**Background**

A regional electricity utility patrols power lines in country that crews reach only on foot. After a storm it must look at a damaged span from a distance and carry a pilot line, a radio or tools to it. It is tendering for a 13-inch long-range FPV quadcopter: a four-rotor craft that the pilot flies through a live picture.

**Goals**

- Carry 6 kg under the middle of the body. Each rotor's mount carries 60 N of thrust.
- Weigh 2,070 g without battery and payload.
- Hover for 12 minutes unloaded and 3 minutes loaded, on the utility's eight-cell pack (29.6 V, 5.6 Ah, 1.1 kg).
- Reach 100 km/h unloaded.
- Land at 3 g with full load.
- Let the pilot set the camera by hand from level to 35 degrees up.
- Let a crew change a damaged arm, with its motor, using hand tools and no soldering.

**Constraints**

- Without propellers it fits a case of 560 x 560 x 180 mm.
- Dry weather, dust, air up to 40 °C.
- Spares must interchange: motors on four M4 screws on a 30 mm circle, controllers on 35 x 35 mm M3, and 13-inch propellers on 6 mm shafts with M6 nuts.
- It takes the utility's 22 mm camera, its video transmitter (50 x 30 x 16 mm, M1.6 on 25 x 25 mm), its 18 mm satellite receiver, an XT90 battery plug and 20 mm webbing straps.
- 2,000 craft a year, at a middle price: cost counts, but a craft lost with its load costs more.
- The maker has machining, sheet work, casting, moulding, printing, heat treatment, coating and board assembly, in house or close by, and the usual suppliers of stock, motor parts and electronics.

The designer's answer:

**What nine and a half kilos ask of four rotors**

With about 2.34 kg of craft, 1.1 kg of battery and 6 kg of load, 9.44 kg hangs on four rotors: 93 N, or 23 N each. Full thrust of 60 N each would give 2.6 times the weight, enough to climb and to stop a fall.

Three cases size the frame:

- Thrust: 60 N up at the rotor axis.
- Landing: 9.44 kg x 9.81 x 3 / 4 = 70 N up at each foot.
- Rotor torque: 1.2 N m at the peak.

**How far out the rotors stand**

The propellers are 330 mm across. With axes 350 mm apart the tips would clear each other by 20 mm, but the blades would sweep over the tail deck's corner, where the battery is strapped. I put each axis 299.5 mm from the centre. Neighbours are then 424 mm apart and their tips clear by 94 mm.

Folding arms would pack smaller, but they put a hinge where the arm bends most. Without propellers the craft is 505 mm square, so it fits the case with rigid arms.

**The arm as a beam**

A flat bar 20 mm wide, as heavy as the tube I choose, would be 3 mm thick. Its section modulus is 30 mm³, and thrust alone would bring it to 390 MPa. A square tube of 20 x 20 x 0.8 mm has about 370 mm³, gives flat faces to clamp and hides the motor leads.

The tube is weakest at the outer root bolt, where the hole leaves 307 mm³:

- Thrust: 60 N x 193.5 mm / 307 mm³ = 38 MPa.
- Landing: 70 N x 233.5 mm / 307 mm³ = 53 MPa.
- Rotor torque: 1,200 N mm / 225 mm³ = 5 MPa, at the lead hole.
- Rise of the rotor at full thrust, from the tube beyond that bolt alone: 60 x 193.5³ / (3 x 71,700 x 3,700) = 0.55 mm.

Carbon tube and plate would be lighter. I use aluminium 7075 for the tubes, bottom plate, centre deck and motor plates. It is equally strong in every direction round a bolt hole, and the bottom plate also has to carry heat away. The price is mass, and the check shows it.

**Clamping the arms into the body**

The bottom plate and the centre deck, both 3 mm, hold the four tubes between them in a bay 20 mm high. Two M4 bolts, 50 mm apart, pass through each tube. At full thrust the arm bears with about 290 N at the outer one and 230 N at the inner. A moulded insert in the tube keeps the bolts from crushing the 0.8 mm walls. Plates on both flanks, hooked over tabs and drawn in by one M3 screw, hold the arm sideways.

Pockets 2 mm deep lighten both metal plates. The nose and tail decks carry only equipment and the battery, so they are phenolic laminate at half the density.

The payload hangs on the bottom plate. Cut off flush with the side covers, the plate would have no place for a strap, and in its pockets it is only 1 mm thick. So it reaches 11 mm past the covers on both sides and has a closed slot there for 20 mm webbing, in full metal and close to the line between the inner root bolts. In a 3 g landing the load pulls with 6 kg x 9.81 x 3 = 177 N, half of it at each slot. If the 6.5 x 3 mm bar outside the slot had to span the 79 mm from bolt to bolt alone, it would see 88.5 N x 79 mm / 4 / 9.75 mm³ = 179 MPa, less than half of what makes 7075 yield.

**Holding a motor beyond the tube's end**

The tube stops 22.5 mm short of the rotor axis, so that the motor's screws stay clear of it. A motor plate, a lower plate and two foot plates make a box round the tube's end and reach past the motor to the foot. A machined clamp block would do the same with more metal, and would still need a leg.

The plates lock by tabs. The screws round the tube go into spacers pressed through it and 0.05 mm shorter than it is wide, so the plates grip the tube first and then seat on the spacers. In a hard landing the two foot plates' webs, taken alone, see 70 N x 62 mm / 182 mm³ = 24 MPa. Laminate bears that: common grades break at 75 MPa or more in bending. The feet are TPU.

**Torque, speed and the propeller**

A gearbox would let a smaller motor do the work, but it adds wear and backlash in four places. I drive the propellers directly. The motor has a bought 42 x 14 mm stator, fourteen magnets and 400 rpm a volt, which gives 0.024 N m an ampere.

- Loaded hover: 23 N takes about 245 W in the air, or 375 W at the shaft with a blade 65% efficient. At some 6,650 rpm that is 0.54 N m, against 0.6 lasting.
- Full thrust: 60 N takes 1,015 W in the air. The motor's 1.2 N m at 10,700 rpm gives 1,345 W, so the blade must be 75% efficient. That is optimistic: at the hover's 65% the rotor gives about 52 N, 2.2 times the weight. The mount still has to carry 60 N; a rotor that gives it needs a better blade or a stronger motor.

Lift passes from the propeller's nut down the shaft to a screw and washer, which press the lower bearing up against its shoulder. An O-ring preloads both bearings and carries no lift.

Three blades put more area into the fixed diameter than two. At radius 128 mm the pitch is about 258 mm, which at 10,700 rpm is 46 m/s, well above the 28 m/s asked for.

**Current, heat and leads**

Loaded hover draws 60 to 70 A, inside the XT90's 90 A. Four motors at their peak need about 180 A before losses. The controller allows up to 200 A for two seconds, so full thrust is a burst. Losses of a tenth already reach that limit, so the motors' real draw must be worked out.

One board carries all four bridges. It lies low in the bay on thermal pads and two aluminium bars that lead its heat into the bottom plate. The flight controller stands above it on the same four screws, in silicone grommets.

Motor leads run inside the tubes, leave by a side hole and end in a three-pole plug beside the root. Signal leads have keyed plugs. The video transmitter lies in the nose, close to its antenna. The satellite receiver sits behind the tail, away from it.

The camera turns between two cheeks. A second screw in an arc-shaped slot stops it at 0 and 40 degrees.

**Making 2,000 a year**

- Flat plates are routed or laser-cut, so a change needs no tool. Inside corners that take tabs have drilled reliefs.
- Arm tubes, 8,000 a year, are sawn from drawn stock and drilled in a jig.
- Covers, clips, feet and brackets are moulded in TPU, with 0.6 degrees of draft. Printing thousands of each would be slow.
- Propellers are moulded in PA6-GF30, their bores reamed, and balanced.
- Motor bases and bell caps are turned and then milled, because bearing seats and magnet gap need true diameters.

**Assembly, and a broken arm**

Each motor is built first and screwed to its plate while the screws can be reached. The leads are drawn through the tube before the spacers cross it, and the box closes round it. The body is filled from above: heat bars, transmitter, covers, boards, camera, arms, decks. Propellers come last.

To change an arm, the crew parts the plug, takes off the outer clip, draws the socket out of its own clip and swings it aside from the cross screw. Then that screw and two root bolts come out, and the arm is drawn outward. The new one slides in until it meets the heat bar's ear.

**Check against the brief**

- 6 kg payload: on paper the strap slots bear it, and lasting torque suffices with a tenth to spare if the blade reaches 65%. To be tested, with the load strapped on and slung.
- 60 N at each mount: the tube bears it at 38 MPa, and the motor plate, taken alone at its nearer screw, at 60 N x 49 mm / 19.9 mm³ = 148 MPa; 7075 yields at about 500. The tabbed and bolted joints are to be tested, as are the rotor's 60 N and the controller at full current.
- 2,070 g: missed. The pieces come to about 2,255 g and the cables to 85 g, so about 2,340 g. The aluminium frame and motors of some 234 g each are the causes. Before release the utility must say whether it takes a craft 270 g too heavy, whose mass the sums for load and landing already count. If not, the tubes, centre deck and motor plates must become carbon, which at 1.55 instead of 2.81 g/cm³ takes about 140 g off their 315 g, and each motor must lose some 33 g with no less torque. The price rises, and whether such a motor can be had and carbon holds at the bolts is still to be shown. The model has neither change: its tubes, centre deck and motor plates are aluminium, and its motors weigh some 234 g each.
- Hover: 80% of 5.6 Ah gives 14 minutes at an assumed 19 A, and 3.8 minutes at 70 A. To be tested.
- 100 km/h: the pitch allows it, but the drag isn't worked out. To be tested.
- 3 g landing: with a flat load, 53 MPa in the tube and less than 179 MPa at the strap slots, against 500, and 24 MPa in the foot plates, against 75. The joints are to be tested.
- Camera to 35 degrees: met, 40.
- Arm change: no joint needs soldering. Whether the leads let the plug come 23 mm and the socket 12.5 mm out of their clips, and the socket then swing clear of the cross screw, is to be tested. If they don't, they must be longer.
- Case: met, 505 x 505 x 156 mm with the video antenna on, in 560 x 560 x 180.
- Interchange: met for the stated motor, controller, propeller and equipment mounts: M4 on 30 mm, M3 on 35 x 35 mm, 6.03 mm bores, M1.6 on 25 x 25 mm. The tilt stops also need a second M2 thread in the camera's sides, 6 mm above its pivot; a camera without it is held by friction alone. The utility must say which kind it has.
- Air at 40 °C: to be tested, also with a flat load strapped under the plate that sheds the controller's heat.
- Middle price: not costed. The parts must be priced before release.

Two weak spots remain. The covers and motors have open windows, so the craft must stay out of rain, and its life in dust is to be tested. The belly is 39 mm above the ground, so only a flat load can be strapped tight to it for landing. A taller one must be slung from the same slots and set down first. So landing with a tall full load isn't met: the utility has yet to say how tall its loads are, and for a taller one the feet must grow, for which the case leaves 24 mm.

design.py (build123d, millimetres) builds the pieces and their assembly, and ends with product, the parts list, where each made piece names the folder of its shop programs. Its other words: bodies: what moves as one, the first standing still; joins: how the copies of a body hold; joints: a tree, each at 0 in the pose drawn; stops: copies that meet at the end of a range; cables: drawn only; order: each copy with the way it comes from, and how far; show: about six seconds of the product at work; yearly: how many are made in a year; spec: the ratings, loads, sizes and flows of such a product; drives: what moves each axis; tools: tool points with their payload; balances: it walks, flies, swims or balances; tolerances: datums, sizes and fits that matter, by piece. Part 1 of 2:

FILE: design.py
"""13-inch long-range FPV quadcopter. The nose points to -y, the craft's left side to +x."""
from math import cos, radians, sin, tan

from build123d import *


# ---- Frame ----
REACH = 299.5  # centre to rotor axis
TUBE, TUBE_WALL, TUBE_CORNER = 20, 0.8, 1
PLATE = 3
MID = 52  # tube centre above the floor
FLOOR, ROOF = MID - TUBE / 2, MID + TUBE / 2  # the bay between bottom plate and decks
BELLY, DECK = FLOOR - PLATE, ROOF + PLATE
HALF = TUBE / 2
OUTER = HALF + PLATE
ARMS = {"front left": (315, 1), "rear left": (45, -1), "rear right": (135, 1), "front right": (225, -1)}  # bearing; side of the plug, and sense of the rotor
BLADE_AT = {"front left": 32, "rear left": 35, "rear right": 28, "front right": 31}
CORNER, TAB, TAB_PLAY, RELIEF = 1, 5, 0.1, 0.8  # plate corners; tabs, their play and the radius of their corner reliefs
M2_CLEAR, M25_CLEAR, M3_CLEAR, M4_CLEAR, M25_SINK, M3_SINK = 2.2, 2.7, 3.2, 4.3, 5.6, 6.72
SPACER_D, SPACER_HOLE = 5, 5.2
TUBE_SPACER, TUBE_SPACER_KNURL = (SPACER_HOLE - 0.05, TUBE - 0.05), (SPACER_HOLE + 0.1, 3)  # across, long: the plates just grip the tube, and then seat on the spacer
POCKET_DEEP, POCKET_CORNER = 2, 3  # in the inner faces of bottom plate and centre deck
DRAFT = 0.6

# ---- Arm root, measured along the arm from the centre ----
TUBE_FROM, TUBE_TO = 49, 277
ROOT_BOLTS, ROOT_SCREW = (56, 106), 83.5
LEAD_HOLE_AT, LEAD_HOLE, LEAD_HOLE_SINK = 120, 12, 13
ROOT_PLATE = [(0, 16), (7, 16), (7, 9.5), (9, 7), (9, 0)]  # one quarter
PLUG_PLATE_BAR, PLUG_PLATE_EARS = (14, 32), (37, 19)
PRESS_NUT_HOLE, PRESS_NUT_D, PRESS_NUT_HIGH = 4.2, 5.6, 1.5  # M3 broaching nut: its knurled shank is as long as its body is high
CLIP_INSERT = (2.5, 3.5, 3)  # knurled insert: thread, hole, length
CUP_D, CUP_HIGH, CUP_FLOOR = 10.5, 3.2, 0.7  # cup washer under each root bolt
CLIP_AT, CLIP_WIDTH, CLIP_BASE, CLIP_WALL, CLIP_MOUTH, CLIP_GRIP = 14, 10, 2.5, 1.6, 7, 0.4
PLUG_FROM, PLUG_SEAM, PLUG_TO = 62, 79.5, 108
PLUG_HIGH, PLUG_THICK, PLUG_CORNER, PLUG_PINS, PLUG_NOSE = 16, 8, 2, 4.6, 7
PLUG_OUT = OUTER + CLIP_BASE + PLUG_THICK / 2
INSERT_HIGH, INSERT_BOSS, INSERT_WEB, INSERT_RIB, INSERT_CROSS, INSERT_LEAD = TUBE - 2 * TUBE_WALL - 0.2, 10, 3, 2.2, 3.4, 0.8
INSERT_RIBS, INSERT_LIP = (63.5, 79.5, 87.5, 98.5), (1.5, TUBE - 0.4, 6)  # the lip lies on the tube's mouth
FINGER_POCKET = (64, 99, 12)  # from, to, wide

# ---- Motor box, measured along the arm from the rotor axis ----
BOX_TABS = (-62, -38, 37.5)
BOX_UPRIGHTS, BOX_CROSS = (-69, -49), (-61, -27.5)
FOOT_SPACERS = ((37.5, 21.5), (37.5, -28.5))
POST_AT, POST_LONG, BOX_END = 17, 18, 41.5
POST_INSERT = (3, 4, OUTER + HALF - POST_LONG)  # knurled insert: thread, hole, length; the post bears on its lower end
MOTOR_PLATE = [(-77.5, 3), (-72.5, HALF), (-19.5, HALF), (-8, 20.5), (8, 20.5), (18.5, HALF), (BOX_END, HALF)]  # one side
LOWER_PLATE = [(-77.5, 3), (-72.5, HALF), (-5, HALF), (-5, 21.5), (5, 21.5), (5, HALF), (BOX_END, HALF)]  # one side
MOTOR_PCD, MOTOR_RELIEF, DRAIN = 30, 12, 4  # four M4 on a 30 mm circle
FOOT_PLATE = [(-68, 16.5), (-29, 16.5), (-22, 3.5), (20.5, 3.5), (32, 26), (40, 26), (44.5, 21), (44.5, -26), (40.5, -33), (31, -33), (18.5, -HALF),
              (-23.5, -HALF), (-29, -16.5), (-68, -16.5), (-68, -7), (-66.5, -5), (-66.5, 5), (-68, 7)]
FOOT_WINDOWS = ([(-55, 1.8), (-53, 3.6), (-39.5, 3.6), (-36, 0), (-39.5, -3.6), (-53, -3.6), (-55, -1.8)],
                [(28, 0), (31.5, 3.7), (38.5, 3.7), (38.5, -3.7), (31.5, -3.7)],
                [(29.5, -18), (38, -18), (38, -21), (35.5, -23), (32, -23)])
FOOT = [(27, 13.3), (33, 26), (40, 26), (46.5, 18.5), (46.5, 8.5), (45, 6), (45, -10), (46.5, -12), (46.5, -31), (44.5, -35), (44.5, -38), (45.7, -41), (45.7, -45),
        (43, -MID), (37, -MID), (24, -28), (26.5, -26), (21, -15.5), (21, -13.3), (BOX_END + 0.3, -13.3), (BOX_END + 0.3, 13.3)]
FOOT_CORES = ([(27.5, -16.5), (43.5, -16.5), (43.5, -24), (40, -23), (31, -23)], [(27.5, -28.5), (30, -26), (32.5, -26), (33, -31.5), (36, -33.7), (40, -33.3), (43.7, -28), (42.2, -38.5), (33, -38.5)],
              [(35.5, -41.5), (42.5, -41.5), (42.5, -46), (41, -48.5), (39, -48.5)],
              [(30.5, 15.5), (42.5, 15.5), (42.5, 20), (39.5, 17.5), (35.5, 17.5), (32.3, 19.5)])
FOOT_WIDE = TUBE - 0.1

# ---- Body plates: the left half of each outline, from nose to tail ----
ROOT_SPACER, NOSE_SPACER, TAIL_SPACER = (22, 48), (17, -123), (12.5, 152.5)
FINGER = [(37.4, 51.54), (68, 82.14), (79, 82.14), (82.14, 79), (82.14, 68), (52, 37.86), (52, 30.8)]  # over a tube: its long edges lie on the tube's faces
SEAM, SEAM_GAP, SEAM_CORNER = (28, 41), 0.2, 12  # the wide corner spreads the arms' bending
DECK_SIDE = 46, 24.8  # bottom plate and centre deck reach past the side covers, with a strap slot on each side
NOSE_DECK = [(20.5, -131), (20.5, -120.5), (33, -114), (33, -107.5), (18.5, -94.5), (18.5, -62), (28, -53.5), (38.2, -53.5)]
TAIL_DECK = [(33, 51.5), (33, 78), (23, 90), (23, 103), (33, 114), (33, 140), (20, 153), (20, 170)]
BELLY_NOSE = [(20.5, -127), (20.5, -119), (18.5, -116), (18.5, -62), (30.5, -60), (30.5, -53.5)]
BELLY_TAIL = [(30.5, 53.5), (30.5, 60), (23, 67), (23, 150), (16.5, 157)]
STRAP_SLOT, STRAP_CENTRE, STRAP_TAIL = (3, 24), (38, 0), ((25.5, 69), (25.5, 128))  # for 20 mm webbing
STRAP_WAY = (22, 2.5)  # wide, deep: each strap crosses under its deck from slot to slot
BELLY_POCKETS = ((-74, 16, 52), (0, 23, 88), (57, 34, 18), (91, 32, 22), (127, 15, 44))  # middle, wide, long
DECK_POCKETS = ((-25, 56, 20), (25, 56, 20))
SIDE_SCREW, NOSE_SCREW, TAIL_SCREWS, SPARE_HOLE = (49.1, 31.5), (16, -110.5), ((20, 99), (20, 144)), (27, 57)
WING_SCREWS, SADDLE_SCREW = ((30, -109), (17.5, -97.5)), (17.5, 73)
STACK = 35  # controller stack, 35 x 35 M3
VTX_AT, VTX_HOLES, VTX = -72.5, 25, (30, 50, 16)  # video transmitter, 25 x 25 M1.6
SMALL_VTX_AT, SMALL_VTX_HOLES = -74.5, 20  # spare, 20 x 20 M2
BAY_AT, BAY_PATTERNS = 122, ((20, M2_CLEAR), (25.5, M2_CLEAR), (30.5, M3_CLEAR))  # spare video bay
XT90_AT, XT90_SCREWS, XT90_BODY, XT90_FLANGE, XT90_PINS = 162, 32, (21.5, 10, 12), (39, 12.4, 2.5), 10.6  # XT90 panel plug

# ---- Covers, in plan ----
COVER_HIGH, PILOT, PILOT_DEEP, BOSS, RING = TUBE, 1.5, 6.5, 5, 8.5
SIDE_COVER = [(35, 13.8), (52, 30.8), (52, 37.6), (46, 31.6), (45.7, 28), (32.5, 14.8)]  # one end
SIDE_LEADS_AT, SIDE_LEADS, USB_WINDOW = 23.5, (8.5, 12), (13, 7)
SIDE_SLIT = 2.5  # soldered leads are pressed down through it into their window
NOSE_COVER = [(18.5, -110.5), (18.5, -62), (28, -53.5), (36, -53.5), (33.5, -51), (26.5, -51), (24.5, -48), (22, -50), (23.5, -54), (16, -61), (16, -110.5)]
NOSE_VENTS, COAX_HOLE_AT, COAX_HOLE = ((-77, -3.5, 12), (-73, -7.3, 9)), (-105, -6), 4.4
NOSE_NOTCH_AT, NOSE_NOTCH = 30.5, (5, 5)  # in the lower edge, beside the spare hole
TAIL_COVER = [(32.5, 53.5), (25, 53.5), (23, 55.5), (23, 150), (19, 154), (17.6, 152.4), (21, 149), (21, 50.5), (24.5, 48), (26.5, 51), (30, 51)]

# ---- Nose ----
CAMERA_AT, CAMERA_TILT, CAMERA_RANGE = (-144, 1), 25, 40
CAMERA, CAMERA_BACK, CAMERA_FRONT, LENS, LENS_FRONT, WAVE_WASHER = 22, 10, 3, 15, 12, 0.5
CHEEK = [(-113, HALF), (-132, HALF), (-132, 14.5), (-139, 20.5), (-147, 16), (-159, 0.5), (-154.5, -17), (-151, -20.5), (-146, -20.5), (-128, -12.3), (-128, -HALF), (-113, -HALF)]
CHEEK_WINDOW = [(-118.5, 6.5), (-134, 6.5), (-137, 9.5), (-137, -2), (-147.5, -6.5), (-146, -13), (-142.5, -14.5), (-127, -6.5), (-118.5, -6.5)]
CHEEK_TAB, BUMPER_AT, TILT_STOP = -117, (-150.3, -16.3), 6  # the stop screw runs in an arc over the pivot
DIPOLE_AT, DIPOLE_SPAN, DIPOLE_BODY, DIPOLE_LEAN = (-135, 28), 142, 5, 30
HANGER_AT, HANGER_WIDE, HANGER_RING, HANGER_MOUTH, HANGER_FLANGE = 14, 5, 10, 3.6, (41, 8, 2.5)
DIPOLE_STEM, HANGER_GRIP, HANGER_FORK = (3.6, 8), 0.5, 4  # the eyes squeeze the antenna's body, and the web is forked round its stem
HANGER_EYE = (DIPOLE_AT[0] - NOSE_SPACER[1], DIPOLE_AT[1] - BELLY)
HANGER_ARM = [(-3, 0), (-4.5, 0), (HANGER_EYE[0] - 2, HANGER_EYE[1] + 4), (HANGER_EYE[0] + 4.8, HANGER_EYE[1] - 1), (-3, -HANGER_FLANGE[2])]
HANGER_WEB = [*HANGER_ARM[:3], (HANGER_EYE[0], HANGER_EYE[1] + 2.7), (HANGER_EYE[0] + 2.7, HANGER_EYE[1] + 1.5), (-4.5, -4), HANGER_ARM[-1]]
SMA_AT, SMA_BEARING, SMA_RISE = (28.7, -96.4, 55.9), 56, 43
SMA_THREAD, SMA_PITCH, SMA_HEX, SMA_TAB, SMA_HOLE = 6.35, 0.706, 8, 2.5, 6.5  # SMA, 1/4-36
MOUNT_BOSS, MOUNT_DEEP, MOUNT_BAR, MOUNT_TOP = 5.5, 5.5, 3, ROOF - SMA_AT[2]
MOUNT_TAB = [(-8, 6.7), (1.5, 6.7), (4, 3), (4, -3), (1.5, -6.7), (-8, -6.7)]
MOUNT_SIDE, MOUNT_CHANNEL = [(-7.7, MOUNT_TOP), (-7.5, 0), (1, -5.5), (5, -5.5), (5, MOUNT_TOP)], SMA_HEX + 0.3  # two ribs stiffen the tab and key the jack's hexagon
MOUNT_NOTCH_AT, MOUNT_NOTCH = -99, (10.5, 6)  # in the left nose cover
STALK, STALK_D, STALK_HEAD = 141, 3.2, (13, 12)
RECEIVER_AT, RECEIVER = -114, (12, 18, 3.5)

# ---- Tail ----
BRACKET_SIDE = [(147, -HALF), (159.5, -HALF), (159.5, -12.5), (187.5, -12.5), (187.5, -3), (178, -2), (174.5, 1), (173, 5.5), (157.5, 5.5), (157.5, HALF), (147, HALF)]
BRACKET_IN, BRACKET_WALL, BRACKET_FLOOR_TO = 14.5, 2, 175
TRAY_PIVOT, TRAY_TILT, TRAY_HIGH, TRAY_FLOOR, TRAY_PILOT = (183.5, -7), 15, 8, 1.5, 4.6
TRAY = [(BRACKET_IN, -5), (BRACKET_IN, 4.5), (12.5, 6.5), (12.5, 19.5)]  # one side, from the pivot
GPS, GPS_AT, TRAY_HOLE = (18, 18, 6), 7, (8, 9)
CAPACITOR, CAPACITOR_LEGS, CAPACITOR_AT = (12.5, 35), 5, (6.6, 50, 50)  # the place is that of a can's lead end
SADDLE_BORE, SADDLE_WIDE, SADDLE_FOOT, SADDLE_WALL, SADDLE_PILOT = 12.2, 8, (41, 8), 1.6, (2.2, 7.5)
BATTERY_LEAD, LEAD_EYE_AT, LEAD_EYE, LEAD_EYE_MOUTH = 6.3, (16, 55.2), 6.1, 4.8  # the saddle's eyes grip the battery leads

# ---- Boards ----
BOARD, BOARD_HOLE, GROMMET, GROMMET_LIP, NUT_M3 = 1.6, 4, 6, 2.2, 2.4
ESC_SIZE, ESC_TONGUE, ESC_CORNER = (62, 66), (50, 42), 2
FC_SIZE, FC_TONGUE, FC_CORNER = (46, 46), (31.5, 14), 3
FC_SOCKETS = {"video": -8.5, "camera": 0, "radio": 9}  # along the front edge
GROMMET_HIGH = BOARD + 2 * GROMMET_LIP
ESC_Z = FLOOR + PLATE + GROMMET_LIP
FC_Z = ESC_Z + GROMMET_HIGH
USB_Z = FC_Z + BOARD + 1.6
STACK_LEAD = (6.5, -5.5)  # the eight-way lead's socket on the speed controller, and under the flight controller
PHASE_PADS = [(28, 3.6), (28, 10.2), (28, 25.5)]
FET_AT, FET_ROOM = 21.5, (7.2, 5.6)  # the transistors beside each phase pad, and the room that the thermal pad leaves them
BATTERY_PAD, CAPACITOR_PADS = (17, 35.5), 39.8  # on the tongue, ahead of the tail deck's seam
SPREADER, SPREADER_EAR, STOP_PLAY = (13.5, 25.5, 60), 8, 0.1  # from, to, long: a bar under each row of transistors, whose ears stop the arms

# ---- Motor 4214, heights from its mounting face ----
BELL_D, SEAT, SEAT_D, SHAFT_TOP = 49.5, 33, 20, 59.5
BASE_FOOT, BASE_D, BASE_CONE, BASE_HIGH = 38, 48, 4, 5.5
BASE_WINDOWS, BASE_WINDOW, BASE_SPOKE, BASE_CORNER = 12, (18.2, 22.6), 2.2, 1.4
BASE_HOLLOW, BASE_ARM, HOLLOW_CORNER = (11, 16.8), 8.5, 2.6  # between the four screws
LEAD_NOTCH_AT, LEAD_NOTCH = 135, (18.8, 10)  # bearing; from, wide: the leads leave beside the motor plate's neck
STATOR_D, STATOR_HIGH, STATOR_Z, STATOR_BORE, STATOR_SHOULDER = 42, 14, 9.2, 18, 20
SLOTS, YOKE_D, TOOTH, TOOTH_TIP, SLOT_GAP, COIL_END = 12, 23, 4.4, 1.3, 2.2, 2.8
POLES, AIR_GAP, MAGNET_THICK, MAGNET_ARC, GLUE = 14, 0.25, 1.3, 21, 0.03
RING_BORE, RING_FROM, RING_TO = STATOR_D + 2 * (AIR_GAP + MAGNET_THICK), 6.3, 26.2
RING_SKIRT = 1  # the ring's wall below the magnets, where it carries little flux
MAGNET_TOP, COMB, COMB_PLAY, COMB_GAP = STATOR_Z + STATOR_HIGH, 3, 0.2, (17.5, 27)  # the cap's teeth stand between the magnets; play in degrees
BEARING_BORE, BEARING_D, BEARING_WIDE, BEARING_SPLIT = 6, 13, 5, (8.2, 8.7)  # 686
BEARINGS_Z, BEARING_SEAT, BASE_BORE = (2, 21), BEARING_D + 0.02, 11  # the outer rings are set against their shoulders with retaining compound
TOWER_TOP = BEARINGS_Z[1] + BEARING_WIDE
TOWER_RECESS, BEARING_SHOULDER = 15, 1.5  # the tower is hollowed between the bearings' shoulders
PRELOAD_CORD, COLLAR_FROM = 1.2, TOWER_TOP + 0.95  # the collar squeezes an O-ring onto the upper inner ring
CAP_UNDER, CAP_HOLLOW, CAP_VAULT, CAP_LAND, CAP_RIM, CAP_CROWN = 28.5, (21.5, 25.8), 15, 1, (23.5, 28.4), 31.3
SPOKES, SPOKE, SPOKE_SLANT, CAP_WINDOW, WINDOW_CORNER = 16, 1.3, 25, (11.8, 21.2), 0.9
CAP_BORE, COLLAR_D, SHAFT_END, THREAD_FROM, END_TAP = 6.5, 8, BEARINGS_Z[0], 44, 7  # the washer on the shaft's end carries the thrust to the lower inner ring
END_WASHER = (8, M3_CLEAR, 0.8)
SHAFT_BORE = (2.5, 22)  # across, deep: the tap drill runs on through the journal
SHAFT_PRESS, RING_PRESS, JOURNAL = 0.03, 0.05, BEARING_BORE - 0.01  # interference in the cap and on it; the journal slides in its bearings
GROOVE_FROM, GROOVE_WIDE, GROOVE_DEEP = 6, 1.5, 0.3  # the seat is serrated, so that the hub beds in and is driven
LEAD_IN = 0.3
BASE_MOUTH = (20, BEARINGS_Z[0] - LEAD_IN)  # across, deep: the hub is hollowed below the lower bearing

# ---- Propeller 13 x 9 x 3 ----
HUB_D, HUB_HIGH, HUB_BORE, HUB_CORES, HUB_CORE, HUB_CORE_PCD, HUB_CORE_DEEP = 20, 13, 6.03, 6, 3, 12.6, 10
BLADES, CAMBER, TRAILING_EDGE = 3, 0.04, 0.8  # the trailing edge is blunt so that it fills
BLADE = [(5, 7.5, 6.6, -7.5, 2, 6.6), (11, 8.4, 8, -7.9, 0.9, 5.6), (17, 9.7, 9.4, -8, -0.3, 5), (28, 12.5, 11.4, -8.7, -1.6, 4.5), (45, 15, 12, -10, -2.6, 3.9), (58, 15.1, 11.3, -10, -2.3, 3.5),
         (70, 14.5, 10.2, -9.5, -1.5, 3.2), (85, 13.5, 8.7, -8, -1, 2.8), (100, 12.5, 7.1, -6.2, -0.6, 2.4), (114, 11.6, 5.6, -4.4, -0.3, 2.1), (128, 10.7, 4.2, -2.7, -0.1, 1.8),
         (138, 10.1, 3.4, -1.6, 0.1, 1.6), (147, 9.6, 2.8, -0.6, 0.3, 1.4), (157, 8.7, 2.2, 0.4, 0.4, 1.2), (162, 7, 1.7, 0.9, 0.5, 1.1),
         (165, 4, 1.1, 1.2, 0.6, 1)]  # radius; leading edge ahead and up; trailing edge ahead and up; thickness
PROP_WASHER, PROP_WASHER_FLANGE = (16, 4, 6.1), (18, 1.6)  # across, thick, hole

UP = (Align.CENTER, Align.CENTER, Align.MIN)
DOWN = (Align.CENTER, Align.CENTER, Align.MAX)


# ---- Sketch helpers ----
def both(*points):
    """Each point on the left and on the right."""
    return [(side * x, y) for x, y in points for side in (1, -1)]


def four(x, y):
    return both((x, y), (x, -y))


def across_y(half):
    return half + [(-x, y) for x, y in reversed(half)]


def across_x(half):
    return half + [(x, -y) for x, y in reversed(half)]


def ahead(points):
    """The same run of points, mirrored toward the nose."""
    return [(x, -y) for x, y in reversed(points)]


def outline(points, corner=CORNER):
    """A polygon with rounded corners."""
    turn = sum(a[0] * b[1] - b[0] * a[1] for a, b in zip(points, points[1:] + points[:1]))
    with BuildSketch(mode=Mode.PRIVATE) as shape:
        Polygon(*(points if turn > 0 else points[::-1]), align=None)
        if corner:
            fillet(shape.vertices(), corner)
    return shape.sketch


def deck_outline(points):
    """A deck's polygon: the corners of its seams have a wide radius."""
    on_seam = lambda v: (Vector(abs(v.X), abs(v.Y)) - Vector(*SEAM)).length < CORNER
    with BuildSketch(mode=Mode.PRIVATE) as shape:
        add(outline(points, 0))
        fillet([v for v in shape.vertices() if not on_seam(v)], CORNER)
        fillet([v for v in shape.vertices() if on_seam(v)], SEAM_CORNER)
    return shape.sketch


def tabs(places):
    """Adds a tab on each side of a 20 mm strip, with a relief beside its root."""
    with Locations(*places):
        Rectangle(TAB, 2 * OUTER)
        with GridLocations(TAB + 2 * RELIEF, TUBE, 2, 2):
            Circle(RELIEF, mode=Mode.SUBTRACT)


def end_tabs(x, y=0):
    """The last pair of tabs on a strip, which ends flush with them."""
    with Locations((x + TAB / 2, y)):
        Rectangle(TAB, 3 * TUBE, align=(Align.MIN, Align.CENTER), mode=Mode.SUBTRACT)
        Rectangle(TAB, 2 * OUTER, align=(Align.MAX, Align.CENTER))
        with Locations((-TAB - RELIEF, HALF), (-TAB - RELIEF, -HALF)):
            Circle(RELIEF, mode=Mode.SUBTRACT)


def mortises(places):
    """Cuts the mortise for a tab, with drilled corners."""
    long, wide = TAB + 2 * TAB_PLAY, PLATE + 2 * TAB_PLAY
    with Locations(*places):
        Rectangle(long, wide, mode=Mode.SUBTRACT)
        with GridLocations(long, wide, 2, 2):
            Circle(RELIEF, mode=Mode.SUBTRACT)


def holes(d, points):
    with Locations(*[(x, y, PLATE) for x, y in points]):
        Hole(d / 2)


def sunk_holes(points):
    with Locations(*[(x, y, PLATE) for x, y in points]):
        CounterSinkHole(M3_CLEAR / 2, M3_SINK / 2, counter_sink_angle=90)


def polar(r, angle):
    return r * cos(radians(angle)), r * sin(radians(angle))


def pockets(strips):
    """Cuts pockets into a plate's inner face: those along its middle line, and one in each finger."""
    start, end, wide = FINGER_POCKET
    with BuildSketch(mode=Mode.PRIVATE) as shapes:
        for y, across, long in strips:
            with Locations((0, y)):
                RectangleRounded(across, long, POCKET_CORNER)
        with PolarLocations((start + end) / 2, len(ARMS), 45):
            RectangleRounded(end - start, wide, POCKET_CORNER)
    extrude(shapes.sketch, POCKET_DEEP, mode=Mode.SUBTRACT)


ROOT_TABS = [Rot(0, 0, angle) * Pos(ROOT_SCREW, 0) for angle, _ in ARMS.values()]
BOLT_HOLES = [polar(r, angle) for angle, _ in ARMS.values() for r in ROOT_BOLTS]
CHEEK_MORTISES = [Pos(x, y) * Rot(0, 0, 90) for x, y in both(((CAMERA + PLATE) / 2, CHEEK_TAB))]
TAB_ROWS = (HALF + PLATE / 2, -HALF - PLATE / 2)
MOTOR_HOLES = [polar(MOTOR_PCD / 2, 45 + 90 * k) for k in range(4)]
VTX_SCREWS = [(x, VTX_AT + y) for x, y in four(VTX_HOLES / 2, VTX_HOLES / 2)]
STACK_SCREWS = four(STACK / 2, STACK / 2)


# ---- Plates and tubes ----
def make_bottom_plate():
    """Lies underside up, so that the countersinks face the cutter."""
    middle = FINGER + [DECK_SIDE]
    with BuildPart() as plate:
        with BuildSketch():
            add(outline(across_y(BELLY_NOSE + [(39.36, -53.5)] + [(x, -y) for x, y in middle[1:]] + middle[:0:-1] + [(39.36, 53.5)] + BELLY_TAIL)))
            tabs(ROOT_TABS)
            mortises(CHEEK_MORTISES)
            with Locations(*both(STRAP_CENTRE)):  # for the payload
                RectangleRounded(*STRAP_SLOT, CORNER, mode=Mode.SUBTRACT)
        extrude(amount=PLATE)
        sunk_holes(four(*ROOT_SPACER))
        holes(M4_CLEAR, BOLT_HOLES)
        holes(M3_CLEAR, STACK_SCREWS + both(NOSE_SPACER, TAIL_SPACER, SADDLE_SCREW))
        holes(M2_CLEAR, four(*SIDE_SCREW) + four(*SPARE_HOLE) + both(NOSE_SCREW, *TAIL_SCREWS))
        holes(1.8, VTX_SCREWS)
        holes(M2_CLEAR, [(x, SMALL_VTX_AT + y) for x, y in four(SMALL_VTX_HOLES / 2, SMALL_VTX_HOLES / 2)])
        for pitch, d in BAY_PATTERNS:
            holes(d, [(x, BAY_AT + y) for x, y in four(pitch / 2, pitch / 2)])
        pockets(BELLY_POCKETS)
    return plate.part


def make_centre_deck():
    rear = [SEAM] + FINGER + [DECK_SIDE]
    with BuildPart() as plate:
        with BuildSketch():
            add(deck_outline(across_y([(x, -y) for x, y in rear] + rear[::-1])))
            tabs(ROOT_TABS)
            with Locations(*both(STRAP_CENTRE)):
                RectangleRounded(*STRAP_SLOT, CORNER, mode=Mode.SUBTRACT)
        extrude(amount=PLATE)
        holes(M4_CLEAR, BOLT_HOLES)
        holes(M2_CLEAR, four(*SIDE_SCREW))
        pockets([*DECK_POCKETS, (0, 2 * STRAP_CENTRE[0] + STRAP_SLOT[0] + 2, STRAP_SLOT[1] + 2)])  # the middle one is the strap's way
    return plate.part


def make_nose_deck():
    with BuildPart() as plate:
        with BuildSketch():
            add(deck_outline(across_y(NOSE_DECK + [(SEAM[0] - SEAM_GAP, -SEAM[1] - SEAM_GAP)])))
            mortises(CHEEK_MORTISES)
        extrude(amount=PLATE)
        sunk_holes(both((ROOT_SPACER[0], -ROOT_SPACER[1])))
        holes(M3_CLEAR, both(NOSE_SPACER))
        holes(M2_CLEAR, both(NOSE_SCREW, *WING_SCREWS))
    return plate.part


def make_tail_deck():
    with BuildPart() as plate:
        with BuildSketch():
            add(deck_outline(across_y([(SEAM[0] - SEAM_GAP, SEAM[1] + SEAM_GAP), (36.8, 51.5)] + TAIL_DECK)))
            with Locations(*both(*STRAP_TAIL)):
                RectangleRounded(*STRAP_SLOT, CORNER, mode=Mode.SUBTRACT)
            with Locations((0, XT90_AT)):
                RectangleRounded(XT90_BODY[0] + 0.4, XT90_BODY[1] + 0.4, CORNER, mode=Mode.SUBTRACT)
        extrude(amount=PLATE)
        sunk_holes(both(ROOT_SPACER))
        holes(M3_CLEAR, both(TAIL_SPACER))
        holes(M25_CLEAR, both((XT90_SCREWS / 2, XT90_AT)))
        holes(M2_CLEAR, both(*TAIL_SCREWS))
    return plate.part


def make_motor_plate():
    with BuildPart() as plate:
        with BuildSketch():
            add(outline(across_x(MOTOR_PLATE)))
            tabs([(x, 0) for x in BOX_TABS[:2]])
            end_tabs(BOX_TABS[2])
        extrude(amount=PLATE)
        sunk_holes([(x, 0) for x in BOX_UPRIGHTS])
        holes(MOTOR_RELIEF, [(0, 0)])
        holes(M4_CLEAR, MOTOR_HOLES)
        holes(POST_INSERT[1], [(0, POST_AT), (0, -POST_AT)])
    return plate.part


def make_lower_plate():
    with BuildPart() as plate:
        with BuildSketch():
            add(outline(across_x(LOWER_PLATE)))
            tabs([(x, 0) for x in BOX_TABS[:2]])
            end_tabs(BOX_TABS[2])
        extrude(amount=PLATE)
        sunk_holes([(x, 0) for x in BOX_UPRIGHTS] + [(0, POST_AT), (0, -POST_AT)])
        holes(DRAIN, [(0, 0)])
    return plate.part


def make_foot_plate_right():
    with BuildPart() as plate:
        with BuildSketch():
            add(outline(FOOT_PLATE))
            for window in FOOT_WINDOWS:
                add(outline(window), mode=Mode.SUBTRACT)
            mortises([(x, y) for x in BOX_TABS for y in TAB_ROWS])
        extrude(amount=PLATE)
        sunk_holes([(x, 0) for x in BOX_CROSS] + list(FOOT_SPACERS))
    return plate.part


def make_foot_plate_left():
    with BuildPart() as plate:
        add(make_foot_plate_right())
        mirror(about=Plane.XZ, mode=Mode.REPLACE)
    return plate.part


def make_root_plate():
    with BuildPart() as plate:
        with BuildSketch():
            add(outline(across_y(across_x(ROOT_PLATE[1:-1]))))
            mortises([(0, y) for y in TAB_ROWS])
        extrude(amount=PLATE)
        holes(PRESS_NUT_HOLE, [(0, 0)])
    return plate.part


def make_plug_plate():
    with BuildPart() as plate:
        with BuildSketch() as shape:
            Rectangle(*PLUG_PLATE_BAR)
            SlotOverall(*PLUG_PLATE_EARS)
            fillet([v for v in shape.vertices() if abs(abs(v.X) - PLUG_PLATE_BAR[0] / 2) < 0.01], CORNER)
            mortises([(0, y) for y in TAB_ROWS])
        extrude(amount=PLATE)
        sunk_holes([(0, 0)])
        holes(CLIP_INSERT[1], both((CLIP_AT, 0)))
    return plate.part


def make_camera_cheek():
    """Drawn about the camera's pivot."""
    with BuildPart() as plate:
        with BuildSketch():
            with Locations((-CAMERA_AT[0], -CAMERA_AT[1])):
                add(outline(CHEEK))
                add(outline(CHEEK_WINDOW), mode=Mode.SUBTRACT)
            end_tabs(CHEEK_TAB - CAMERA_AT[0], -CAMERA_AT[1])
            with BuildLine(mode=Mode.PRIVATE):
                track = CenterArc((0, 0), TILT_STOP, 89, 2 - CAMERA_RANGE)
            SlotArc(track, M2_CLEAR, mode=Mode.SUBTRACT)
        extrude(amount=PLATE)
        holes(M2_CLEAR, [(0, 0)])
        holes(M25_CLEAR, [(BUMPER_AT[0] - CAMERA_AT[0], BUMPER_AT[1] - CAMERA_AT[1])])
    return plate.part


def make_arm_tube():
    with BuildPart() as tube:
        with BuildSketch(Plane.YZ):
            RectangleRounded(TUBE, TUBE, TUBE_CORNER)
            RectangleRounded(TUBE - 2 * TUBE_WALL, TUBE - 2 * TUBE_WALL, TUBE_CORNER - TUBE_WALL, mode=Mode.SUBTRACT)
        extrude(amount=TUBE_TO - TUBE_FROM)
        for r, d, turn in TUBE_HOLES:
            with Locations(Pos(r - TUBE_FROM, 0, 0) * Rot(turn, 0, 0)):
                Cylinder(d / 2, 2 * TUBE, mode=Mode.SUBTRACT)
        with Locations(Pos(LEAD_HOLE_AT - TUBE_FROM, 0, 0) * Rot(-90, 0, 0)):
            with Locations((0, 0, HALF)):
                CounterSinkHole(LEAD_HOLE / 2, LEAD_HOLE_SINK / 2, HALF, counter_sink_angle=90)  # the broken edge spares the leads
    return tube.part


TUBE_HOLES = [(r, M4_CLEAR, 0) for r in ROOT_BOLTS] + [(ROOT_SCREW, M3_CLEAR, 90)] + [(REACH + x, SPACER_HOLE, 0) for x in BOX_UPRIGHTS] + [(REACH + x, SPACER_HOLE, 90) for x in BOX_CROSS]


def make_tube_spacer():
    """Tapped M3 right through; its knurled end is pressed into the tube's wall."""
    (d, long), (knurl, band) = TUBE_SPACER, TUBE_SPACER_KNURL
    with BuildPart() as spacer:
        revolve(turned([(1.5, 0), (knurl / 2, 0), (knurl / 2, band), (d / 2, band + LEAD_IN), (d / 2, long - LEAD_IN), (d / 2 - LEAD_IN, long), (1.5, long)]).faces(), Axis.Z)
    return spacer.part


def spreader_bar():
    start, end, long = SPREADER
    with BuildSketch(mode=Mode.PRIVATE) as bar:
        with Locations(((start + end) / 2, 0)):
            RectangleRounded(end - start, long, CORNER)
    return bar.sketch


def make_heat_spreader():
    # Carries the bridges' heat into the bottom plate and holds the stack screws; each ear ends at a tube's lower wall
    start, end, long = SPREADER
    tip, half = TUBE_FROM - STOP_PLAY, SPREADER_EAR / 2
    ear = [tuple((Rot(0, 0, 45) * Pos(tip, t)).position)[:2] for t in (half, -half)]
    side = [(start, long / 2), (ear[0][0] - ear[0][1] + long / 2, long / 2), *ear, (end, ear[1][1] - ear[1][0] + end)]
    with BuildPart() as spreader:
        with BuildSketch():
            add(outline(across_x(side)))
        extrude(amount=PLATE)
        holes(3, [at for at in STACK_SCREWS if at[0] > 0])  # tapped M3
    return spreader.part


# ---- Mouldings ----
def pilots(points):
    """Blind pilot holes from both edges of a cover."""
    for z, way in ((0, UP), (COVER_HIGH, DOWN)):
        with Locations(*[(x, y, z) for x, y in points]):
            Cylinder(PILOT / 2, PILOT_DEEP, align=way, mode=Mode.SUBTRACT)


def make_root_insert():
    # Keeps the root bolts from crushing the tube
    bolts = [(r - ROOT_SCREW, 0) for r in ROOT_BOLTS]
    middle, span = sum(ROOT_BOLTS) / 2 - ROOT_SCREW, ROOT_BOLTS[1] - ROOT_BOLTS[0]
    with BuildPart() as insert:
        with BuildSketch():
            with Locations(*bolts):
                Circle(INSERT_BOSS / 2)
            with Locations((middle, 0)):
                Rectangle(span, INSERT_WEB)
            with Locations(*[(r - ROOT_SCREW, 0) for r in INSERT_RIBS]):
                RectangleRounded(INSERT_RIB, INSERT_HIGH, 0.8)
        extrude(amount=INSERT_HIGH / 2, taper=DRAFT)
        mirror(about=Plane.XY)
        with BuildSketch(Plane.XZ) as side:
            with Locations((middle, 0)):
                Rectangle(span + INSERT_BOSS + INSERT_LEAD, INSERT_HIGH + INSERT_LEAD)
            chamfer(side.vertices(), 2 * INSERT_LEAD)  # lead-in for the tube
        extrude(amount=TUBE, both=True, mode=Mode.INTERSECT)
        with BuildSketch():
            with Locations((TUBE_FROM - ROOT_SCREW, 0)):
                Rectangle(*INSERT_LIP[:2], align=(Align.MAX, Align.CENTER))
                Rectangle(ROOT_BOLTS[0] - TUBE_FROM, INSERT_WEB, align=(Align.MIN, Align.CENTER))
        extrude(amount=INSERT_LIP[2] / 2, both=True)
        with Locations(*[Pos(at) * Rot(turn, 0, 0) for at in bolts for turn in (0, 180)]):
            Cone(M4_CLEAR / 2, M4_CLEAR / 2 + HALF * tan(radians(DRAFT)), HALF, align=UP, mode=Mode.SUBTRACT)
        with Locations(Rot(90, 0, 0)):
            Cylinder(INSERT_CROSS / 2, TUBE, mode=Mode.SUBTRACT)
    return insert.part


def make_foot():
    with BuildPart() as foot:
        with BuildSketch():
            add(outline(FOOT))
        extrude(amount=FOOT_WIDE / 2, taper=DRAFT)
        mirror(about=Plane.XY)
        with BuildSketch(Plane.XY.offset(-FOOT_WIDE / 2)):
            for core in FOOT_CORES:
                add(outline(core, 0))
        extrude(amount=FOOT_WIDE, taper=DRAFT, mode=Mode.SUBTRACT)
        with Locations(*FOOT_SPACERS):
            Cylinder(SPACER_D / 2, 2 * FOOT_WIDE, mode=Mode.SUBTRACT)
    return foot.part


def make_plug_clip():
    """Stands on its base at y = 0; the plug slides in along z."""
    with BuildPart() as clip:
        with BuildSketch():
            with Locations((0, (CLIP_BASE + PLUG_THICK + CLIP_WALL) / 2)):
                RectangleRounded(PLUG_HIGH + 2 * CLIP_WALL, CLIP_BASE + PLUG_THICK + CLIP_WALL, PLUG_CORNER)
            with Locations((0, CLIP_BASE)):
                RectangleRounded(PLUG_HIGH - CLIP_GRIP, PLUG_THICK - CLIP_GRIP, PLUG_CORNER, align=(Align.CENTER, Align.MIN), mode=Mode.SUBTRACT)
            with Locations((0, CLIP_BASE + PLUG_THICK)):
                Rectangle(CLIP_MOUTH, 3 * CLIP_WALL, mode=Mode.SUBTRACT)
        extrude(amount=CLIP_WIDTH / 2, taper=DRAFT)
        mirror(about=Plane.XY)
        with Locations(Pos(0, CLIP_BASE, 0) * Rot(-90, 0, 0)):
            CounterSinkHole(M25_CLEAR / 2, M25_SINK / 2, CLIP_BASE + 1, counter_sink_angle=90)
    return clip.part


def side_windows():
    """Two for the motor leads, and one for the USB plug."""
    with BuildSketch(Plane.YZ, mode=Mode.PRIVATE) as windows:
        with Locations(*both((SIDE_LEADS_AT, HALF))):
            RectangleRounded(*SIDE_LEADS, 4)
            Rectangle(SIDE_SLIT, HALF, align=(Align.CENTER, Align.MIN))
        with Locations((0, USB_Z - FLOOR)):
            RectangleRounded(*USB_WINDOW, 2.5)
    return windows.sketch


def nose_windows():
    """The video transmitter's vents, and the hole for its pigtail."""
    with BuildSketch(Plane.YZ, mode=Mode.PRIVATE) as windows:
        for y, z, long in NOSE_VENTS:
            with Locations((y, HALF + z)):
                SlotOverall(long, 2.2)
        with Locations((COAX_HOLE_AT[0], HALF + COAX_HOLE_AT[1])):
            Circle(COAX_HOLE / 2)
    return windows.sketch


def nose_notch():
    with BuildSketch(Plane.XZ, mode=Mode.PRIVATE) as notch:
        with Locations((NOSE_NOTCH_AT, 0)):
            Trapezoid(*NOSE_NOTCH, 87, align=(Align.CENTER, Align.MIN))
    return notch.sketch


def make_side_cover():
    with BuildPart() as cover:
        with BuildSketch():
            add(outline(SIDE_COVER + ahead(SIDE_COVER), 0.5))
        extrude(amount=COVER_HIGH, taper=DRAFT)
        extrude(side_windows(), 3 * TUBE, mode=Mode.SUBTRACT)
        pilots([SIDE_SCREW, (SIDE_SCREW[0], -SIDE_SCREW[1])])
    return cover.part


def cover_wall(points, spacer, screws):
    """A cover's wall, with an eye that slips over a spacer and a boss for each pair of screws."""
    with BuildPart(mode=Mode.PRIVATE) as cover:
        with BuildSketch():
            add(outline(points, 0))
        extrude(amount=COVER_HIGH, taper=DRAFT)
        for d, places in ((RING, [spacer]), (BOSS, screws)):
            with BuildSketch():
                with Locations(*places):
                    Circle(d / 2 + 0.05)
            extrude(amount=COVER_HIGH, taper=DRAFT)
        with Locations(spacer):
            Cylinder(SPACER_HOLE / 2, COVER_HIGH, align=UP, mode=Mode.SUBTRACT)
        pilots(screws)
    return cover.part


def nose_cover():
    with BuildPart(mode=Mode.PRIVATE) as cover:
        add(cover_wall(NOSE_COVER, (ROOT_SPACER[0], -ROOT_SPACER[1]), [NOSE_SCREW]))
        extrude(nose_windows(), TUBE, mode=Mode.SUBTRACT)
        extrude(nose_notch(), 3 * TUBE, mode=Mode.SUBTRACT)
    return cover.part


def make_nose_cover_left():
    with BuildPart() as cover:
        add(nose_cover())
        with BuildSketch(Plane.YZ):
            with Locations((MOUNT_NOTCH_AT, COVER_HIGH)):
                Trapezoid(*MOUNT_NOTCH, 88, rotation=180, align=(Align.CENTER, Align.MIN))  # for the antenna mount
        extrude(amount=TUBE, mode=Mode.SUBTRACT)
    return cover.part


def make_nose_cover_right():
    with BuildPart() as cover:
        add(nose_cover())
        mirror(about=Plane.YZ, mode=Mode.REPLACE)
    return cover.part


def make_tail_cover_left():
    with BuildPart() as cover:
        add(cover_wall(TAIL_COVER, ROOT_SPACER, TAIL_SCREWS))
        with BuildSketch(Plane.YZ):
            with Locations(*[(y, COVER_HIGH - STRAP_WAY[1]) for _, y in STRAP_TAIL]):
                Trapezoid(STRAP_WAY[0] + 2 * STRAP_WAY[1], STRAP_WAY[1], 45, rotation=180, align=(Align.CENTER, Align.MAX))  # the straps' way
        extrude(amount=2 * TUBE, mode=Mode.SUBTRACT)
    return cover.part


def make_tail_cover_right():
    with BuildPart() as cover:
        add(make_tail_cover_left())
        mirror(about=Plane.YZ, mode=Mode.REPLACE)
    return cover.part


def make_tail_bracket():
    """Slips over the tail spacers, guards the battery plug's cups and carries the satellite receiver's tray."""
    low, end, back = BRACKET_SIDE[2][1], BRACKET_SIDE[3][0], BRACKET_SIDE[1][0]
    with BuildPart() as bracket:
        with BuildSketch(Plane.XY.offset(low)):
            with Locations(*both((BRACKET_IN + BRACKET_WALL / 2, (TAIL_SPACER[1] + end) / 2))):
                Rectangle(BRACKET_WALL, end - TAIL_SPACER[1])
        extrude(amount=HALF - low, taper=DRAFT)
        with BuildSketch(Plane.XY.offset(low)):
            with Locations(*both(TAIL_SPACER)):
                Circle(RING / 2 + 0.1)
        extrude(amount=HALF - low, taper=DRAFT)
        with Locations((0, (back + BRACKET_FLOOR_TO) / 2, low)):
            Box(2 * BRACKET_IN + BRACKET_WALL, BRACKET_FLOOR_TO - back, BRACKET_WALL, align=UP)
        with BuildSketch(Plane.YZ):
            add(outline(BRACKET_SIDE, 0))
        extrude(amount=TUBE, both=True, mode=Mode.INTERSECT)
        with Locations(*both(TAIL_SPACER)):
            Cylinder(SPACER_HOLE / 2, 2 * TUBE, mode=Mode.SUBTRACT)
        with Locations(Pos(0, *TRAY_PIVOT) * Rot(0, 90, 0)):
            Cylinder(M2_CLEAR / 2, 2 * TUBE, mode=Mode.SUBTRACT)
    return bracket.part

def make_gps_tray():
    with BuildPart() as tray:
        with BuildSketch():
            add(outline(across_y(TRAY), 0.8))
        extrude(amount=TRAY_HIGH, taper=DRAFT)
        with BuildSketch(Plane.XY.offset(TRAY_FLOOR)):
            with Locations((0, GPS_AT)):
                RectangleRounded(GPS[0] + 0.2, GPS[1] + 0.2, 0.8)
        extrude(amount=TRAY_HIGH, taper=-DRAFT, mode=Mode.SUBTRACT)
        with Locations((0, TRAY_HOLE[1] / 2 - 1, 0)):
            Box(*TRAY_HOLE, 2 * TRAY_FLOOR, mode=Mode.SUBTRACT)
        for x, y in both((BRACKET_IN, 0)):
            with Locations(Pos(x, y, TRAY_HIGH / 2) * Rot(0, 90, 0)):
                Cylinder(PILOT / 2, 2 * TRAY_PILOT, mode=Mode.SUBTRACT)
    return tray.part


def make_dipole_hanger():
    """Its flange lies under the nose at z = 0; two open eyes snap over the antenna, whose stem lies in the fork of the web between them."""
    wide, long, thick = HANGER_FLANGE
    with BuildPart() as hanger:
        with BuildSketch(Plane.YZ):
            add(outline(HANGER_ARM, 0))
            with Locations(HANGER_EYE):
                Circle(HANGER_RING / 2)
                Circle((DIPOLE_BODY - HANGER_GRIP) / 2, mode=Mode.SUBTRACT)
                Rectangle(HANGER_MOUTH, HANGER_RING, align=(Align.CENTER, Align.MAX), mode=Mode.SUBTRACT)
        extrude(amount=wide / 2, both=True)
        with BuildSketch(Plane.XZ):
            with Locations(*both((HANGER_AT, 0))):
                Trapezoid(HANGER_WIDE, TUBE, 90 - DRAFT, rotation=180, align=(Align.CENTER, Align.MIN))
        extrude(amount=TUBE, both=True, mode=Mode.INTERSECT)
        with BuildSketch(Plane.YZ):
            add(outline(HANGER_WEB, 0))
        extrude(amount=HANGER_AT, both=True)
        with BuildSketch(Plane.XZ):
            with Locations((0, -TUBE)):
                Trapezoid(HANGER_FORK, TUBE, 90 - DRAFT, align=(Align.CENTER, Align.MIN))
        extrude(amount=TUBE, mode=Mode.SUBTRACT)
        with BuildSketch():
            RectangleRounded(wide, long, 1.5)
        extrude(amount=-thick)
        with Locations(*both((NOSE_SPACER[0], 0))):
            Hole(M3_CLEAR / 2)
    return hanger.part


SMA = Pos(*SMA_AT) * Rot(0, 0, SMA_BEARING)  # x is the way the video antenna leans
SMA_AXIS = Rot(0, 90 - SMA_RISE, 0)
MOUNT_SCREWS = [tuple((SMA.inverse() * Pos(x, y, 0)).position)[:2] for x, y in WING_SCREWS]


def make_antenna_mount():
    """Hangs under the left wing of the nose deck; the origin is the middle of the SMA joint's seat."""
    with BuildPart() as mount:
        with BuildSketch(Plane.XY.offset(MOUNT_TOP)):
            add(outline(MOUNT_TAB, 0))
        extrude(amount=-TUBE, taper=DRAFT)
        with Locations(SMA_AXIS):
            Box(2 * TUBE, 2 * TUBE, TUBE, align=DOWN, mode=Mode.INTERSECT)
        with BuildSketch(Plane.XZ):
            add(outline(MOUNT_SIDE, 0))
        extrude(amount=TUBE, both=True, mode=Mode.INTERSECT)
        with Locations(SMA_AXIS * Pos(0, 0, -SMA_TAB)):
            Box(2 * TUBE, MOUNT_CHANNEL, TUBE, align=DOWN, mode=Mode.SUBTRACT)
        with BuildSketch(Plane.XY.offset(MOUNT_TOP)):
            with BuildLine(mode=Mode.PRIVATE):
                bar = Line(*MOUNT_SCREWS)
            SlotArc(bar, MOUNT_BOSS - 1)
        extrude(amount=-MOUNT_BAR, taper=DRAFT)
        with BuildSketch(Plane.XY.offset(MOUNT_TOP)):
            with Locations(*MOUNT_SCREWS):
                Circle(MOUNT_BOSS / 2)
        extrude(amount=-MOUNT_DEEP, taper=DRAFT)
        with Locations(SMA_AXIS):
            Cylinder(SMA_HOLE / 2, 3 * SMA_TAB, mode=Mode.SUBTRACT)
        with Locations(*[(x, y, MOUNT_TOP) for x, y in MOUNT_SCREWS]):
            Hole(PILOT / 2, MOUNT_DEEP)
    return mount.part


def make_capacitor_saddle():
    # Stands on y = 0; the capacitors are pushed in along z
    cans, eyes = both((CAPACITOR_AT[0], CAPACITOR_AT[2] - FLOOR)), both((LEAD_EYE_AT[0], LEAD_EYE_AT[1] - FLOOR))
    with BuildPart() as saddle:
        with BuildSketch():
            Rectangle(*SADDLE_FOOT, align=(Align.CENTER, Align.MIN))
            with Locations((0, SADDLE_FOOT[1])):
                Rectangle(2 * LEAD_EYE_AT[0] + LEAD_EYE, LEAD_EYE_AT[1] - FLOOR - SADDLE_FOOT[1], align=(Align.CENTER, Align.MIN))
            with Locations(*cans):
                Circle(SADDLE_BORE / 2 + SADDLE_WALL)
            with Locations(*eyes):
                Circle(LEAD_EYE / 2 + SADDLE_WALL)
                Rectangle(LEAD_EYE_MOUTH, LEAD_EYE, align=(Align.CENTER, Align.MIN), mode=Mode.SUBTRACT)
                Circle(LEAD_EYE / 2, mode=Mode.SUBTRACT)
        extrude(amount=SADDLE_WIDE / 2, taper=DRAFT)
        mirror(about=Plane.XY)
        with Locations(*cans):
            Cylinder(SADDLE_BORE / 2, 2 * SADDLE_WIDE, mode=Mode.SUBTRACT)
        with Locations(*[Pos(x, 0, 0) * Rot(90, 0, 0) for x, _ in both(SADDLE_SCREW)]):
            Cylinder(SADDLE_PILOT[0] / 2, 2 * SADDLE_PILOT[1], mode=Mode.SUBTRACT)
    return saddle.part


# ---- Propellers ----
def blade_line(row, share):
    """The point of a section's mean line at that share of the chord from the leading edge."""
    _, lead, lead_z, trail, trail_z, _ = row
    return lead + (trail - lead) * share, lead_z + (trail_z - lead_z) * share + 4 * CAMBER * (lead - trail) * share * (1 - share)


def aerofoil(row):
    shares = [1, 0.8, 0.55, 0.3, 0.12, 0.03]
    half = lambda s: 1.3 * (row[5] - 0.4 * TRAILING_EDGE) * s**0.5 * (1 - s) + TRAILING_EDGE / 2 * s**0.5
    side = lambda way: [(blade_line(row, s)[0], blade_line(row, s)[1] + way * half(s)) for s in shares]
    return side(1) + [blade_line(row, 0)] + side(-1)[::-1]


def make_propeller_ccw():
    """Each blade thickens and narrows into the hub."""
    with BuildPart(mode=Mode.PRIVATE) as blade:
        for row in BLADE:
            with BuildSketch(Plane.YZ.offset(row[0])):
                with BuildLine():
                    add(Edge.make_spline([Vector(*p) for p in aerofoil(row)], parameters=list(range(13))))
                    Line(aerofoil(row)[0], aerofoil(row)[-1])
                make_face()
        loft()
    with BuildPart() as propeller:
        revolve(turned([(0, 0), (HUB_D / 2 - 0.1, 0), (HUB_D / 2, HUB_HIGH / 2), (HUB_D / 2 - 0.1, HUB_HIGH), (0, HUB_HIGH)]).faces(), Axis.Z)
        with PolarLocations(0, BLADES):
            add(blade.part)
        Cylinder(HUB_BORE / 2, HUB_HIGH, align=UP, mode=Mode.SUBTRACT)  # reamed for an M6 shaft
        with PolarLocations(HUB_CORE_PCD / 2, HUB_CORES, 30):
            Cone(HUB_CORE / 2, HUB_CORE / 2 - 0.15, HUB_CORE_DEEP, align=UP, mode=Mode.SUBTRACT)
    return propeller.part


def make_propeller_cw():
    with BuildPart() as propeller:
        add(make_propeller_ccw())
        mirror(about=Plane.XZ, mode=Mode.REPLACE)
    return propeller.part


# ---- Motor ----
def turned(profile):
    """A half section of radii and heights, to be revolved about z."""
    return Plane.XZ * outline(profile, 0)


def spoked_windows(radii, count, width, corner, slant=0, start=0):
    """The openings of a ring between evenly spaced spokes."""
    with BuildSketch(mode=Mode.PRIVATE) as windows:
        Circle(radii[1])
        Circle(radii[0], mode=Mode.SUBTRACT)
        with PolarLocations(sum(radii) / 2, count, start):
            Rectangle(1.6 * (radii[1] - radii[0]), width, rotation=slant, mode=Mode.SUBTRACT)
        fillet(windows.vertices(), corner)
    return windows.sketch


def base_windows():
    """The dish's ring of windows, less the two beside the leads' notch."""
    notch = Vector(*polar(sum(BASE_WINDOW) / 2, LEAD_NOTCH_AT))
    with BuildSketch(mode=Mode.PRIVATE) as windows:
        add([w for w in spoked_windows(BASE_WINDOW, BASE_WINDOWS, BASE_SPOKE, BASE_CORNER, start=180 / BASE_WINDOWS).faces() if (w.center() - notch).length > LEAD_NOTCH[1]])
    return windows.sketch


def base_hollows():
    return spoked_windows(BASE_HOLLOW, len(MOTOR_HOLES), BASE_ARM, HOLLOW_CORNER, start=45)


def lead_notch():
    start, wide = LEAD_NOTCH
    with BuildSketch(mode=Mode.PRIVATE) as notch:
        with Locations(Rot(0, 0, LEAD_NOTCH_AT) * Pos(start, 0)):
            RectangleRounded(wide, wide, HOLLOW_CORNER, align=(Align.MIN, Align.CENTER))
    return notch.sketch


def comb_gap():
    """The room for one magnet between two of the cap's teeth."""
    half = tan(radians(MAGNET_ARC + COMB_PLAY) / 2)
    return outline(across_x([(r, r * half) for r in COMB_GAP]), HOLLOW_CORNER)


def cap_windows():
    return spoked_windows(CAP_WINDOW, SPOKES, SPOKE, WINDOW_CORNER, SPOKE_SLANT)


def make_motor_base():
    seat, tower, low, high = BEARING_SEAT / 2, STATOR_BORE / 2 - GLUE, BEARINGS_Z[0] + BEARING_WIDE, BEARINGS_Z[1]
    (mouth, deep), bore, recess = BASE_MOUTH, BASE_BORE / 2, TOWER_RECESS / 2
    with BuildPart() as base:
        revolve(turned([(mouth / 2, 0), (BASE_FOOT / 2, 0), (BASE_D / 2, BASE_CONE), (BASE_D / 2, BASE_HIGH), (STATOR_SHOULDER / 2, BASE_HIGH), (STATOR_SHOULDER / 2, STATOR_Z),
                        (tower, STATOR_Z), (tower, TOWER_TOP - 0.5), (tower - 0.5, TOWER_TOP), (seat + LEAD_IN, TOWER_TOP), (seat, TOWER_TOP - LEAD_IN), (seat, high),
                        (bore, high), (bore, high - BEARING_SHOULDER), (recess, high - BEARING_SHOULDER), (recess, low + BEARING_SHOULDER), (bore, low + BEARING_SHOULDER), (bore, low),
                        (seat, low), (seat, deep + LEAD_IN), (seat + LEAD_IN, deep), (mouth / 2, deep)]).faces(), Axis.Z)
        for opening in (base_windows(), base_hollows(), lead_notch()):
            extrude(opening, BASE_HIGH, dir=(0, 0, 1), mode=Mode.SUBTRACT)
        with Locations(*MOTOR_HOLES):
            Cylinder(2, BASE_HIGH, align=UP, mode=Mode.SUBTRACT)  # tapped M4
    return base.part


def make_bell_cap():
    spigot, low = (RING_BORE + RING_PRESS) / 2, MAGNET_TOP - COMB
    with BuildPart() as cap:
        revolve(turned([(CAP_BORE / 2 + LEAD_IN, CAP_UNDER), (CAP_VAULT, CAP_UNDER), CAP_HOLLOW, (CAP_HOLLOW[0], low), (spigot - LEAD_IN, low), (spigot, low + LEAD_IN), (spigot, RING_TO),
                        (BELL_D / 2, RING_TO), (BELL_D / 2, RING_TO + CAP_LAND), CAP_RIM, (SEAT_D / 2 + 1.5, CAP_CROWN), (SEAT_D / 2, SEAT), (CAP_BORE / 2, SEAT),
                        (CAP_BORE / 2, CAP_UNDER + LEAD_IN)]).faces(), Axis.Z)
        extrude(cap_windows(), SEAT, dir=(0, 0, 1), mode=Mode.SUBTRACT)
        with BuildSketch(Plane.XY.offset(low)):
            with PolarLocations(0, POLES):
                add(comb_gap())
        extrude(amount=COMB, mode=Mode.SUBTRACT)
        with BuildSketch(Plane.XY.offset(SEAT)):
            with PolarLocations(SEAT_D / 2, SPOKES):
                SlotCenterToCenter(SEAT_D - 2 * GROOVE_FROM, GROOVE_WIDE)
        extrude(amount=-GROOVE_DEEP, mode=Mode.SUBTRACT)
    return cap.part


def make_flux_ring():
    """Its full wall lies behind the magnets; a cone leads them in from the thin skirt."""
    outside, bore, skirt = BELL_D / 2, RING_BORE / 2, BELL_D / 2 - RING_SKIRT
    with BuildPart() as ring:
        revolve(turned([(skirt, RING_FROM), (outside, RING_FROM), (outside, RING_TO), (bore, RING_TO), (bore, STATOR_Z), (skirt, STATOR_Z - (skirt - bore))]).faces(), Axis.Z)
        chamfer([rim for end in ring.faces().filter_by(Axis.Z) for rim in end.edges()], LEAD_IN)
    return ring.part


def make_motor_shaft():
    r, journal, seat = BEARING_BORE / 2, JOURNAL / 2, (CAP_BORE + SHAFT_PRESS) / 2
    with BuildPart() as shaft:
        revolve(turned([(0, SHAFT_END), (r - LEAD_IN, SHAFT_END), (journal, SHAFT_END + LEAD_IN), (journal, COLLAR_FROM), (COLLAR_D / 2, COLLAR_FROM), (COLLAR_D / 2, CAP_UNDER),
                        (seat, CAP_UNDER), (seat, SEAT - 0.8), (r, SEAT - 0.2), (r, SHAFT_TOP - 0.7), (r - 0.7, SHAFT_TOP), (0, SHAFT_TOP)]).faces(), Axis.Z)
        with Locations((0, 0, SHAFT_END)):
            Cylinder(SHAFT_BORE[0] / 2, SHAFT_BORE[1], align=UP, mode=Mode.SUBTRACT)
            Cylinder(1.5, END_TAP, align=UP, mode=Mode.SUBTRACT)  # tapped M3
    return shaft.part


def make_propeller_washer():
    (d, thick, hole), (flange, rim) = PROP_WASHER, PROP_WASHER_FLANGE
    with BuildPart() as washer:
        revolve(turned([(hole / 2, 0), (d / 2, 0), (d / 2, thick - rim - 0.5), (flange / 2, thick - rim), (flange / 2, thick), (hole / 2, thick)]).faces(), Axis.Z)
    return washer.part


def make_stator_core():
    with BuildPart() as core:
        with BuildSketch(Plane.XY.offset(STATOR_Z)):
            Circle(STATOR_D / 2)
            Circle(STATOR_D / 2 - TOOTH_TIP, mode=Mode.SUBTRACT)
            with PolarLocations(STATOR_D / 2, SLOTS, 180 / SLOTS):
                Rectangle(4 * TOOTH_TIP, SLOT_GAP, mode=Mode.SUBTRACT)
            with PolarLocations(STATOR_D / 4 - 0.4, SLOTS):
                Rectangle(STATOR_D / 2, TOOTH)
            Circle(YOKE_D / 2)
            Circle(STATOR_BORE / 2, mode=Mode.SUBTRACT)
        extrude(amount=STATOR_HIGH)
    return core.part


def make_stator_windings():
    inner, outer, middle = YOKE_D / 2 + 0.2, STATOR_D / 2 - TOOTH_TIP - 0.8, STATOR_Z + STATOR_HIGH / 2
    with BuildPart(mode=Mode.PRIVATE) as coil:
        for r in (inner, outer):
            wide = 2 * r * tan(radians(180 / SLOTS)) - 0.5
            with BuildSketch(Plane.YZ.offset(r)):
                with Locations((0, middle)):
                    RectangleRounded(wide, STATOR_HIGH + 2 * COIL_END, 0.4 * wide)
        loft()
        with Locations((0, 0, middle)):
            Box(STATOR_D, TOOTH, STATOR_HIGH, mode=Mode.SUBTRACT)
    with BuildPart() as windings:
        with BuildSketch(Plane.XY.offset(STATOR_Z - 2)):  # the links between the coils
            Circle(inner + 1.2)
            Circle(inner - 0.5, mode=Mode.SUBTRACT)
        extrude(amount=1.2)
        with PolarLocations(0, SLOTS):
            add(coil.part)
    return windings.part


def make_magnet():
    with BuildPart() as magnet:
        with BuildSketch(Plane.XZ):
            with Locations((STATOR_D / 2 + AIR_GAP, STATOR_Z)):
                Rectangle(MAGNET_THICK - GLUE, STATOR_HIGH, align=(Align.MIN, Align.MIN))
        revolve(axis=Axis.Z, revolution_arc=MAGNET_ARC)
    return magnet.part


# ---- Boards ----
def make_speed_controller():
    (x, y), (wide, tip) = (v / 2 for v in ESC_SIZE), ESC_TONGUE
    with BuildPart() as board:
        with BuildSketch():
            add(outline(across_y([(x, -y), (x, y), (wide / 2, y), (wide / 2, tip)]), ESC_CORNER))
            with Locations(*STACK_SCREWS):
                Circle(BOARD_HOLE / 2, mode=Mode.SUBTRACT)
        extrude(amount=BOARD)
    return board.part
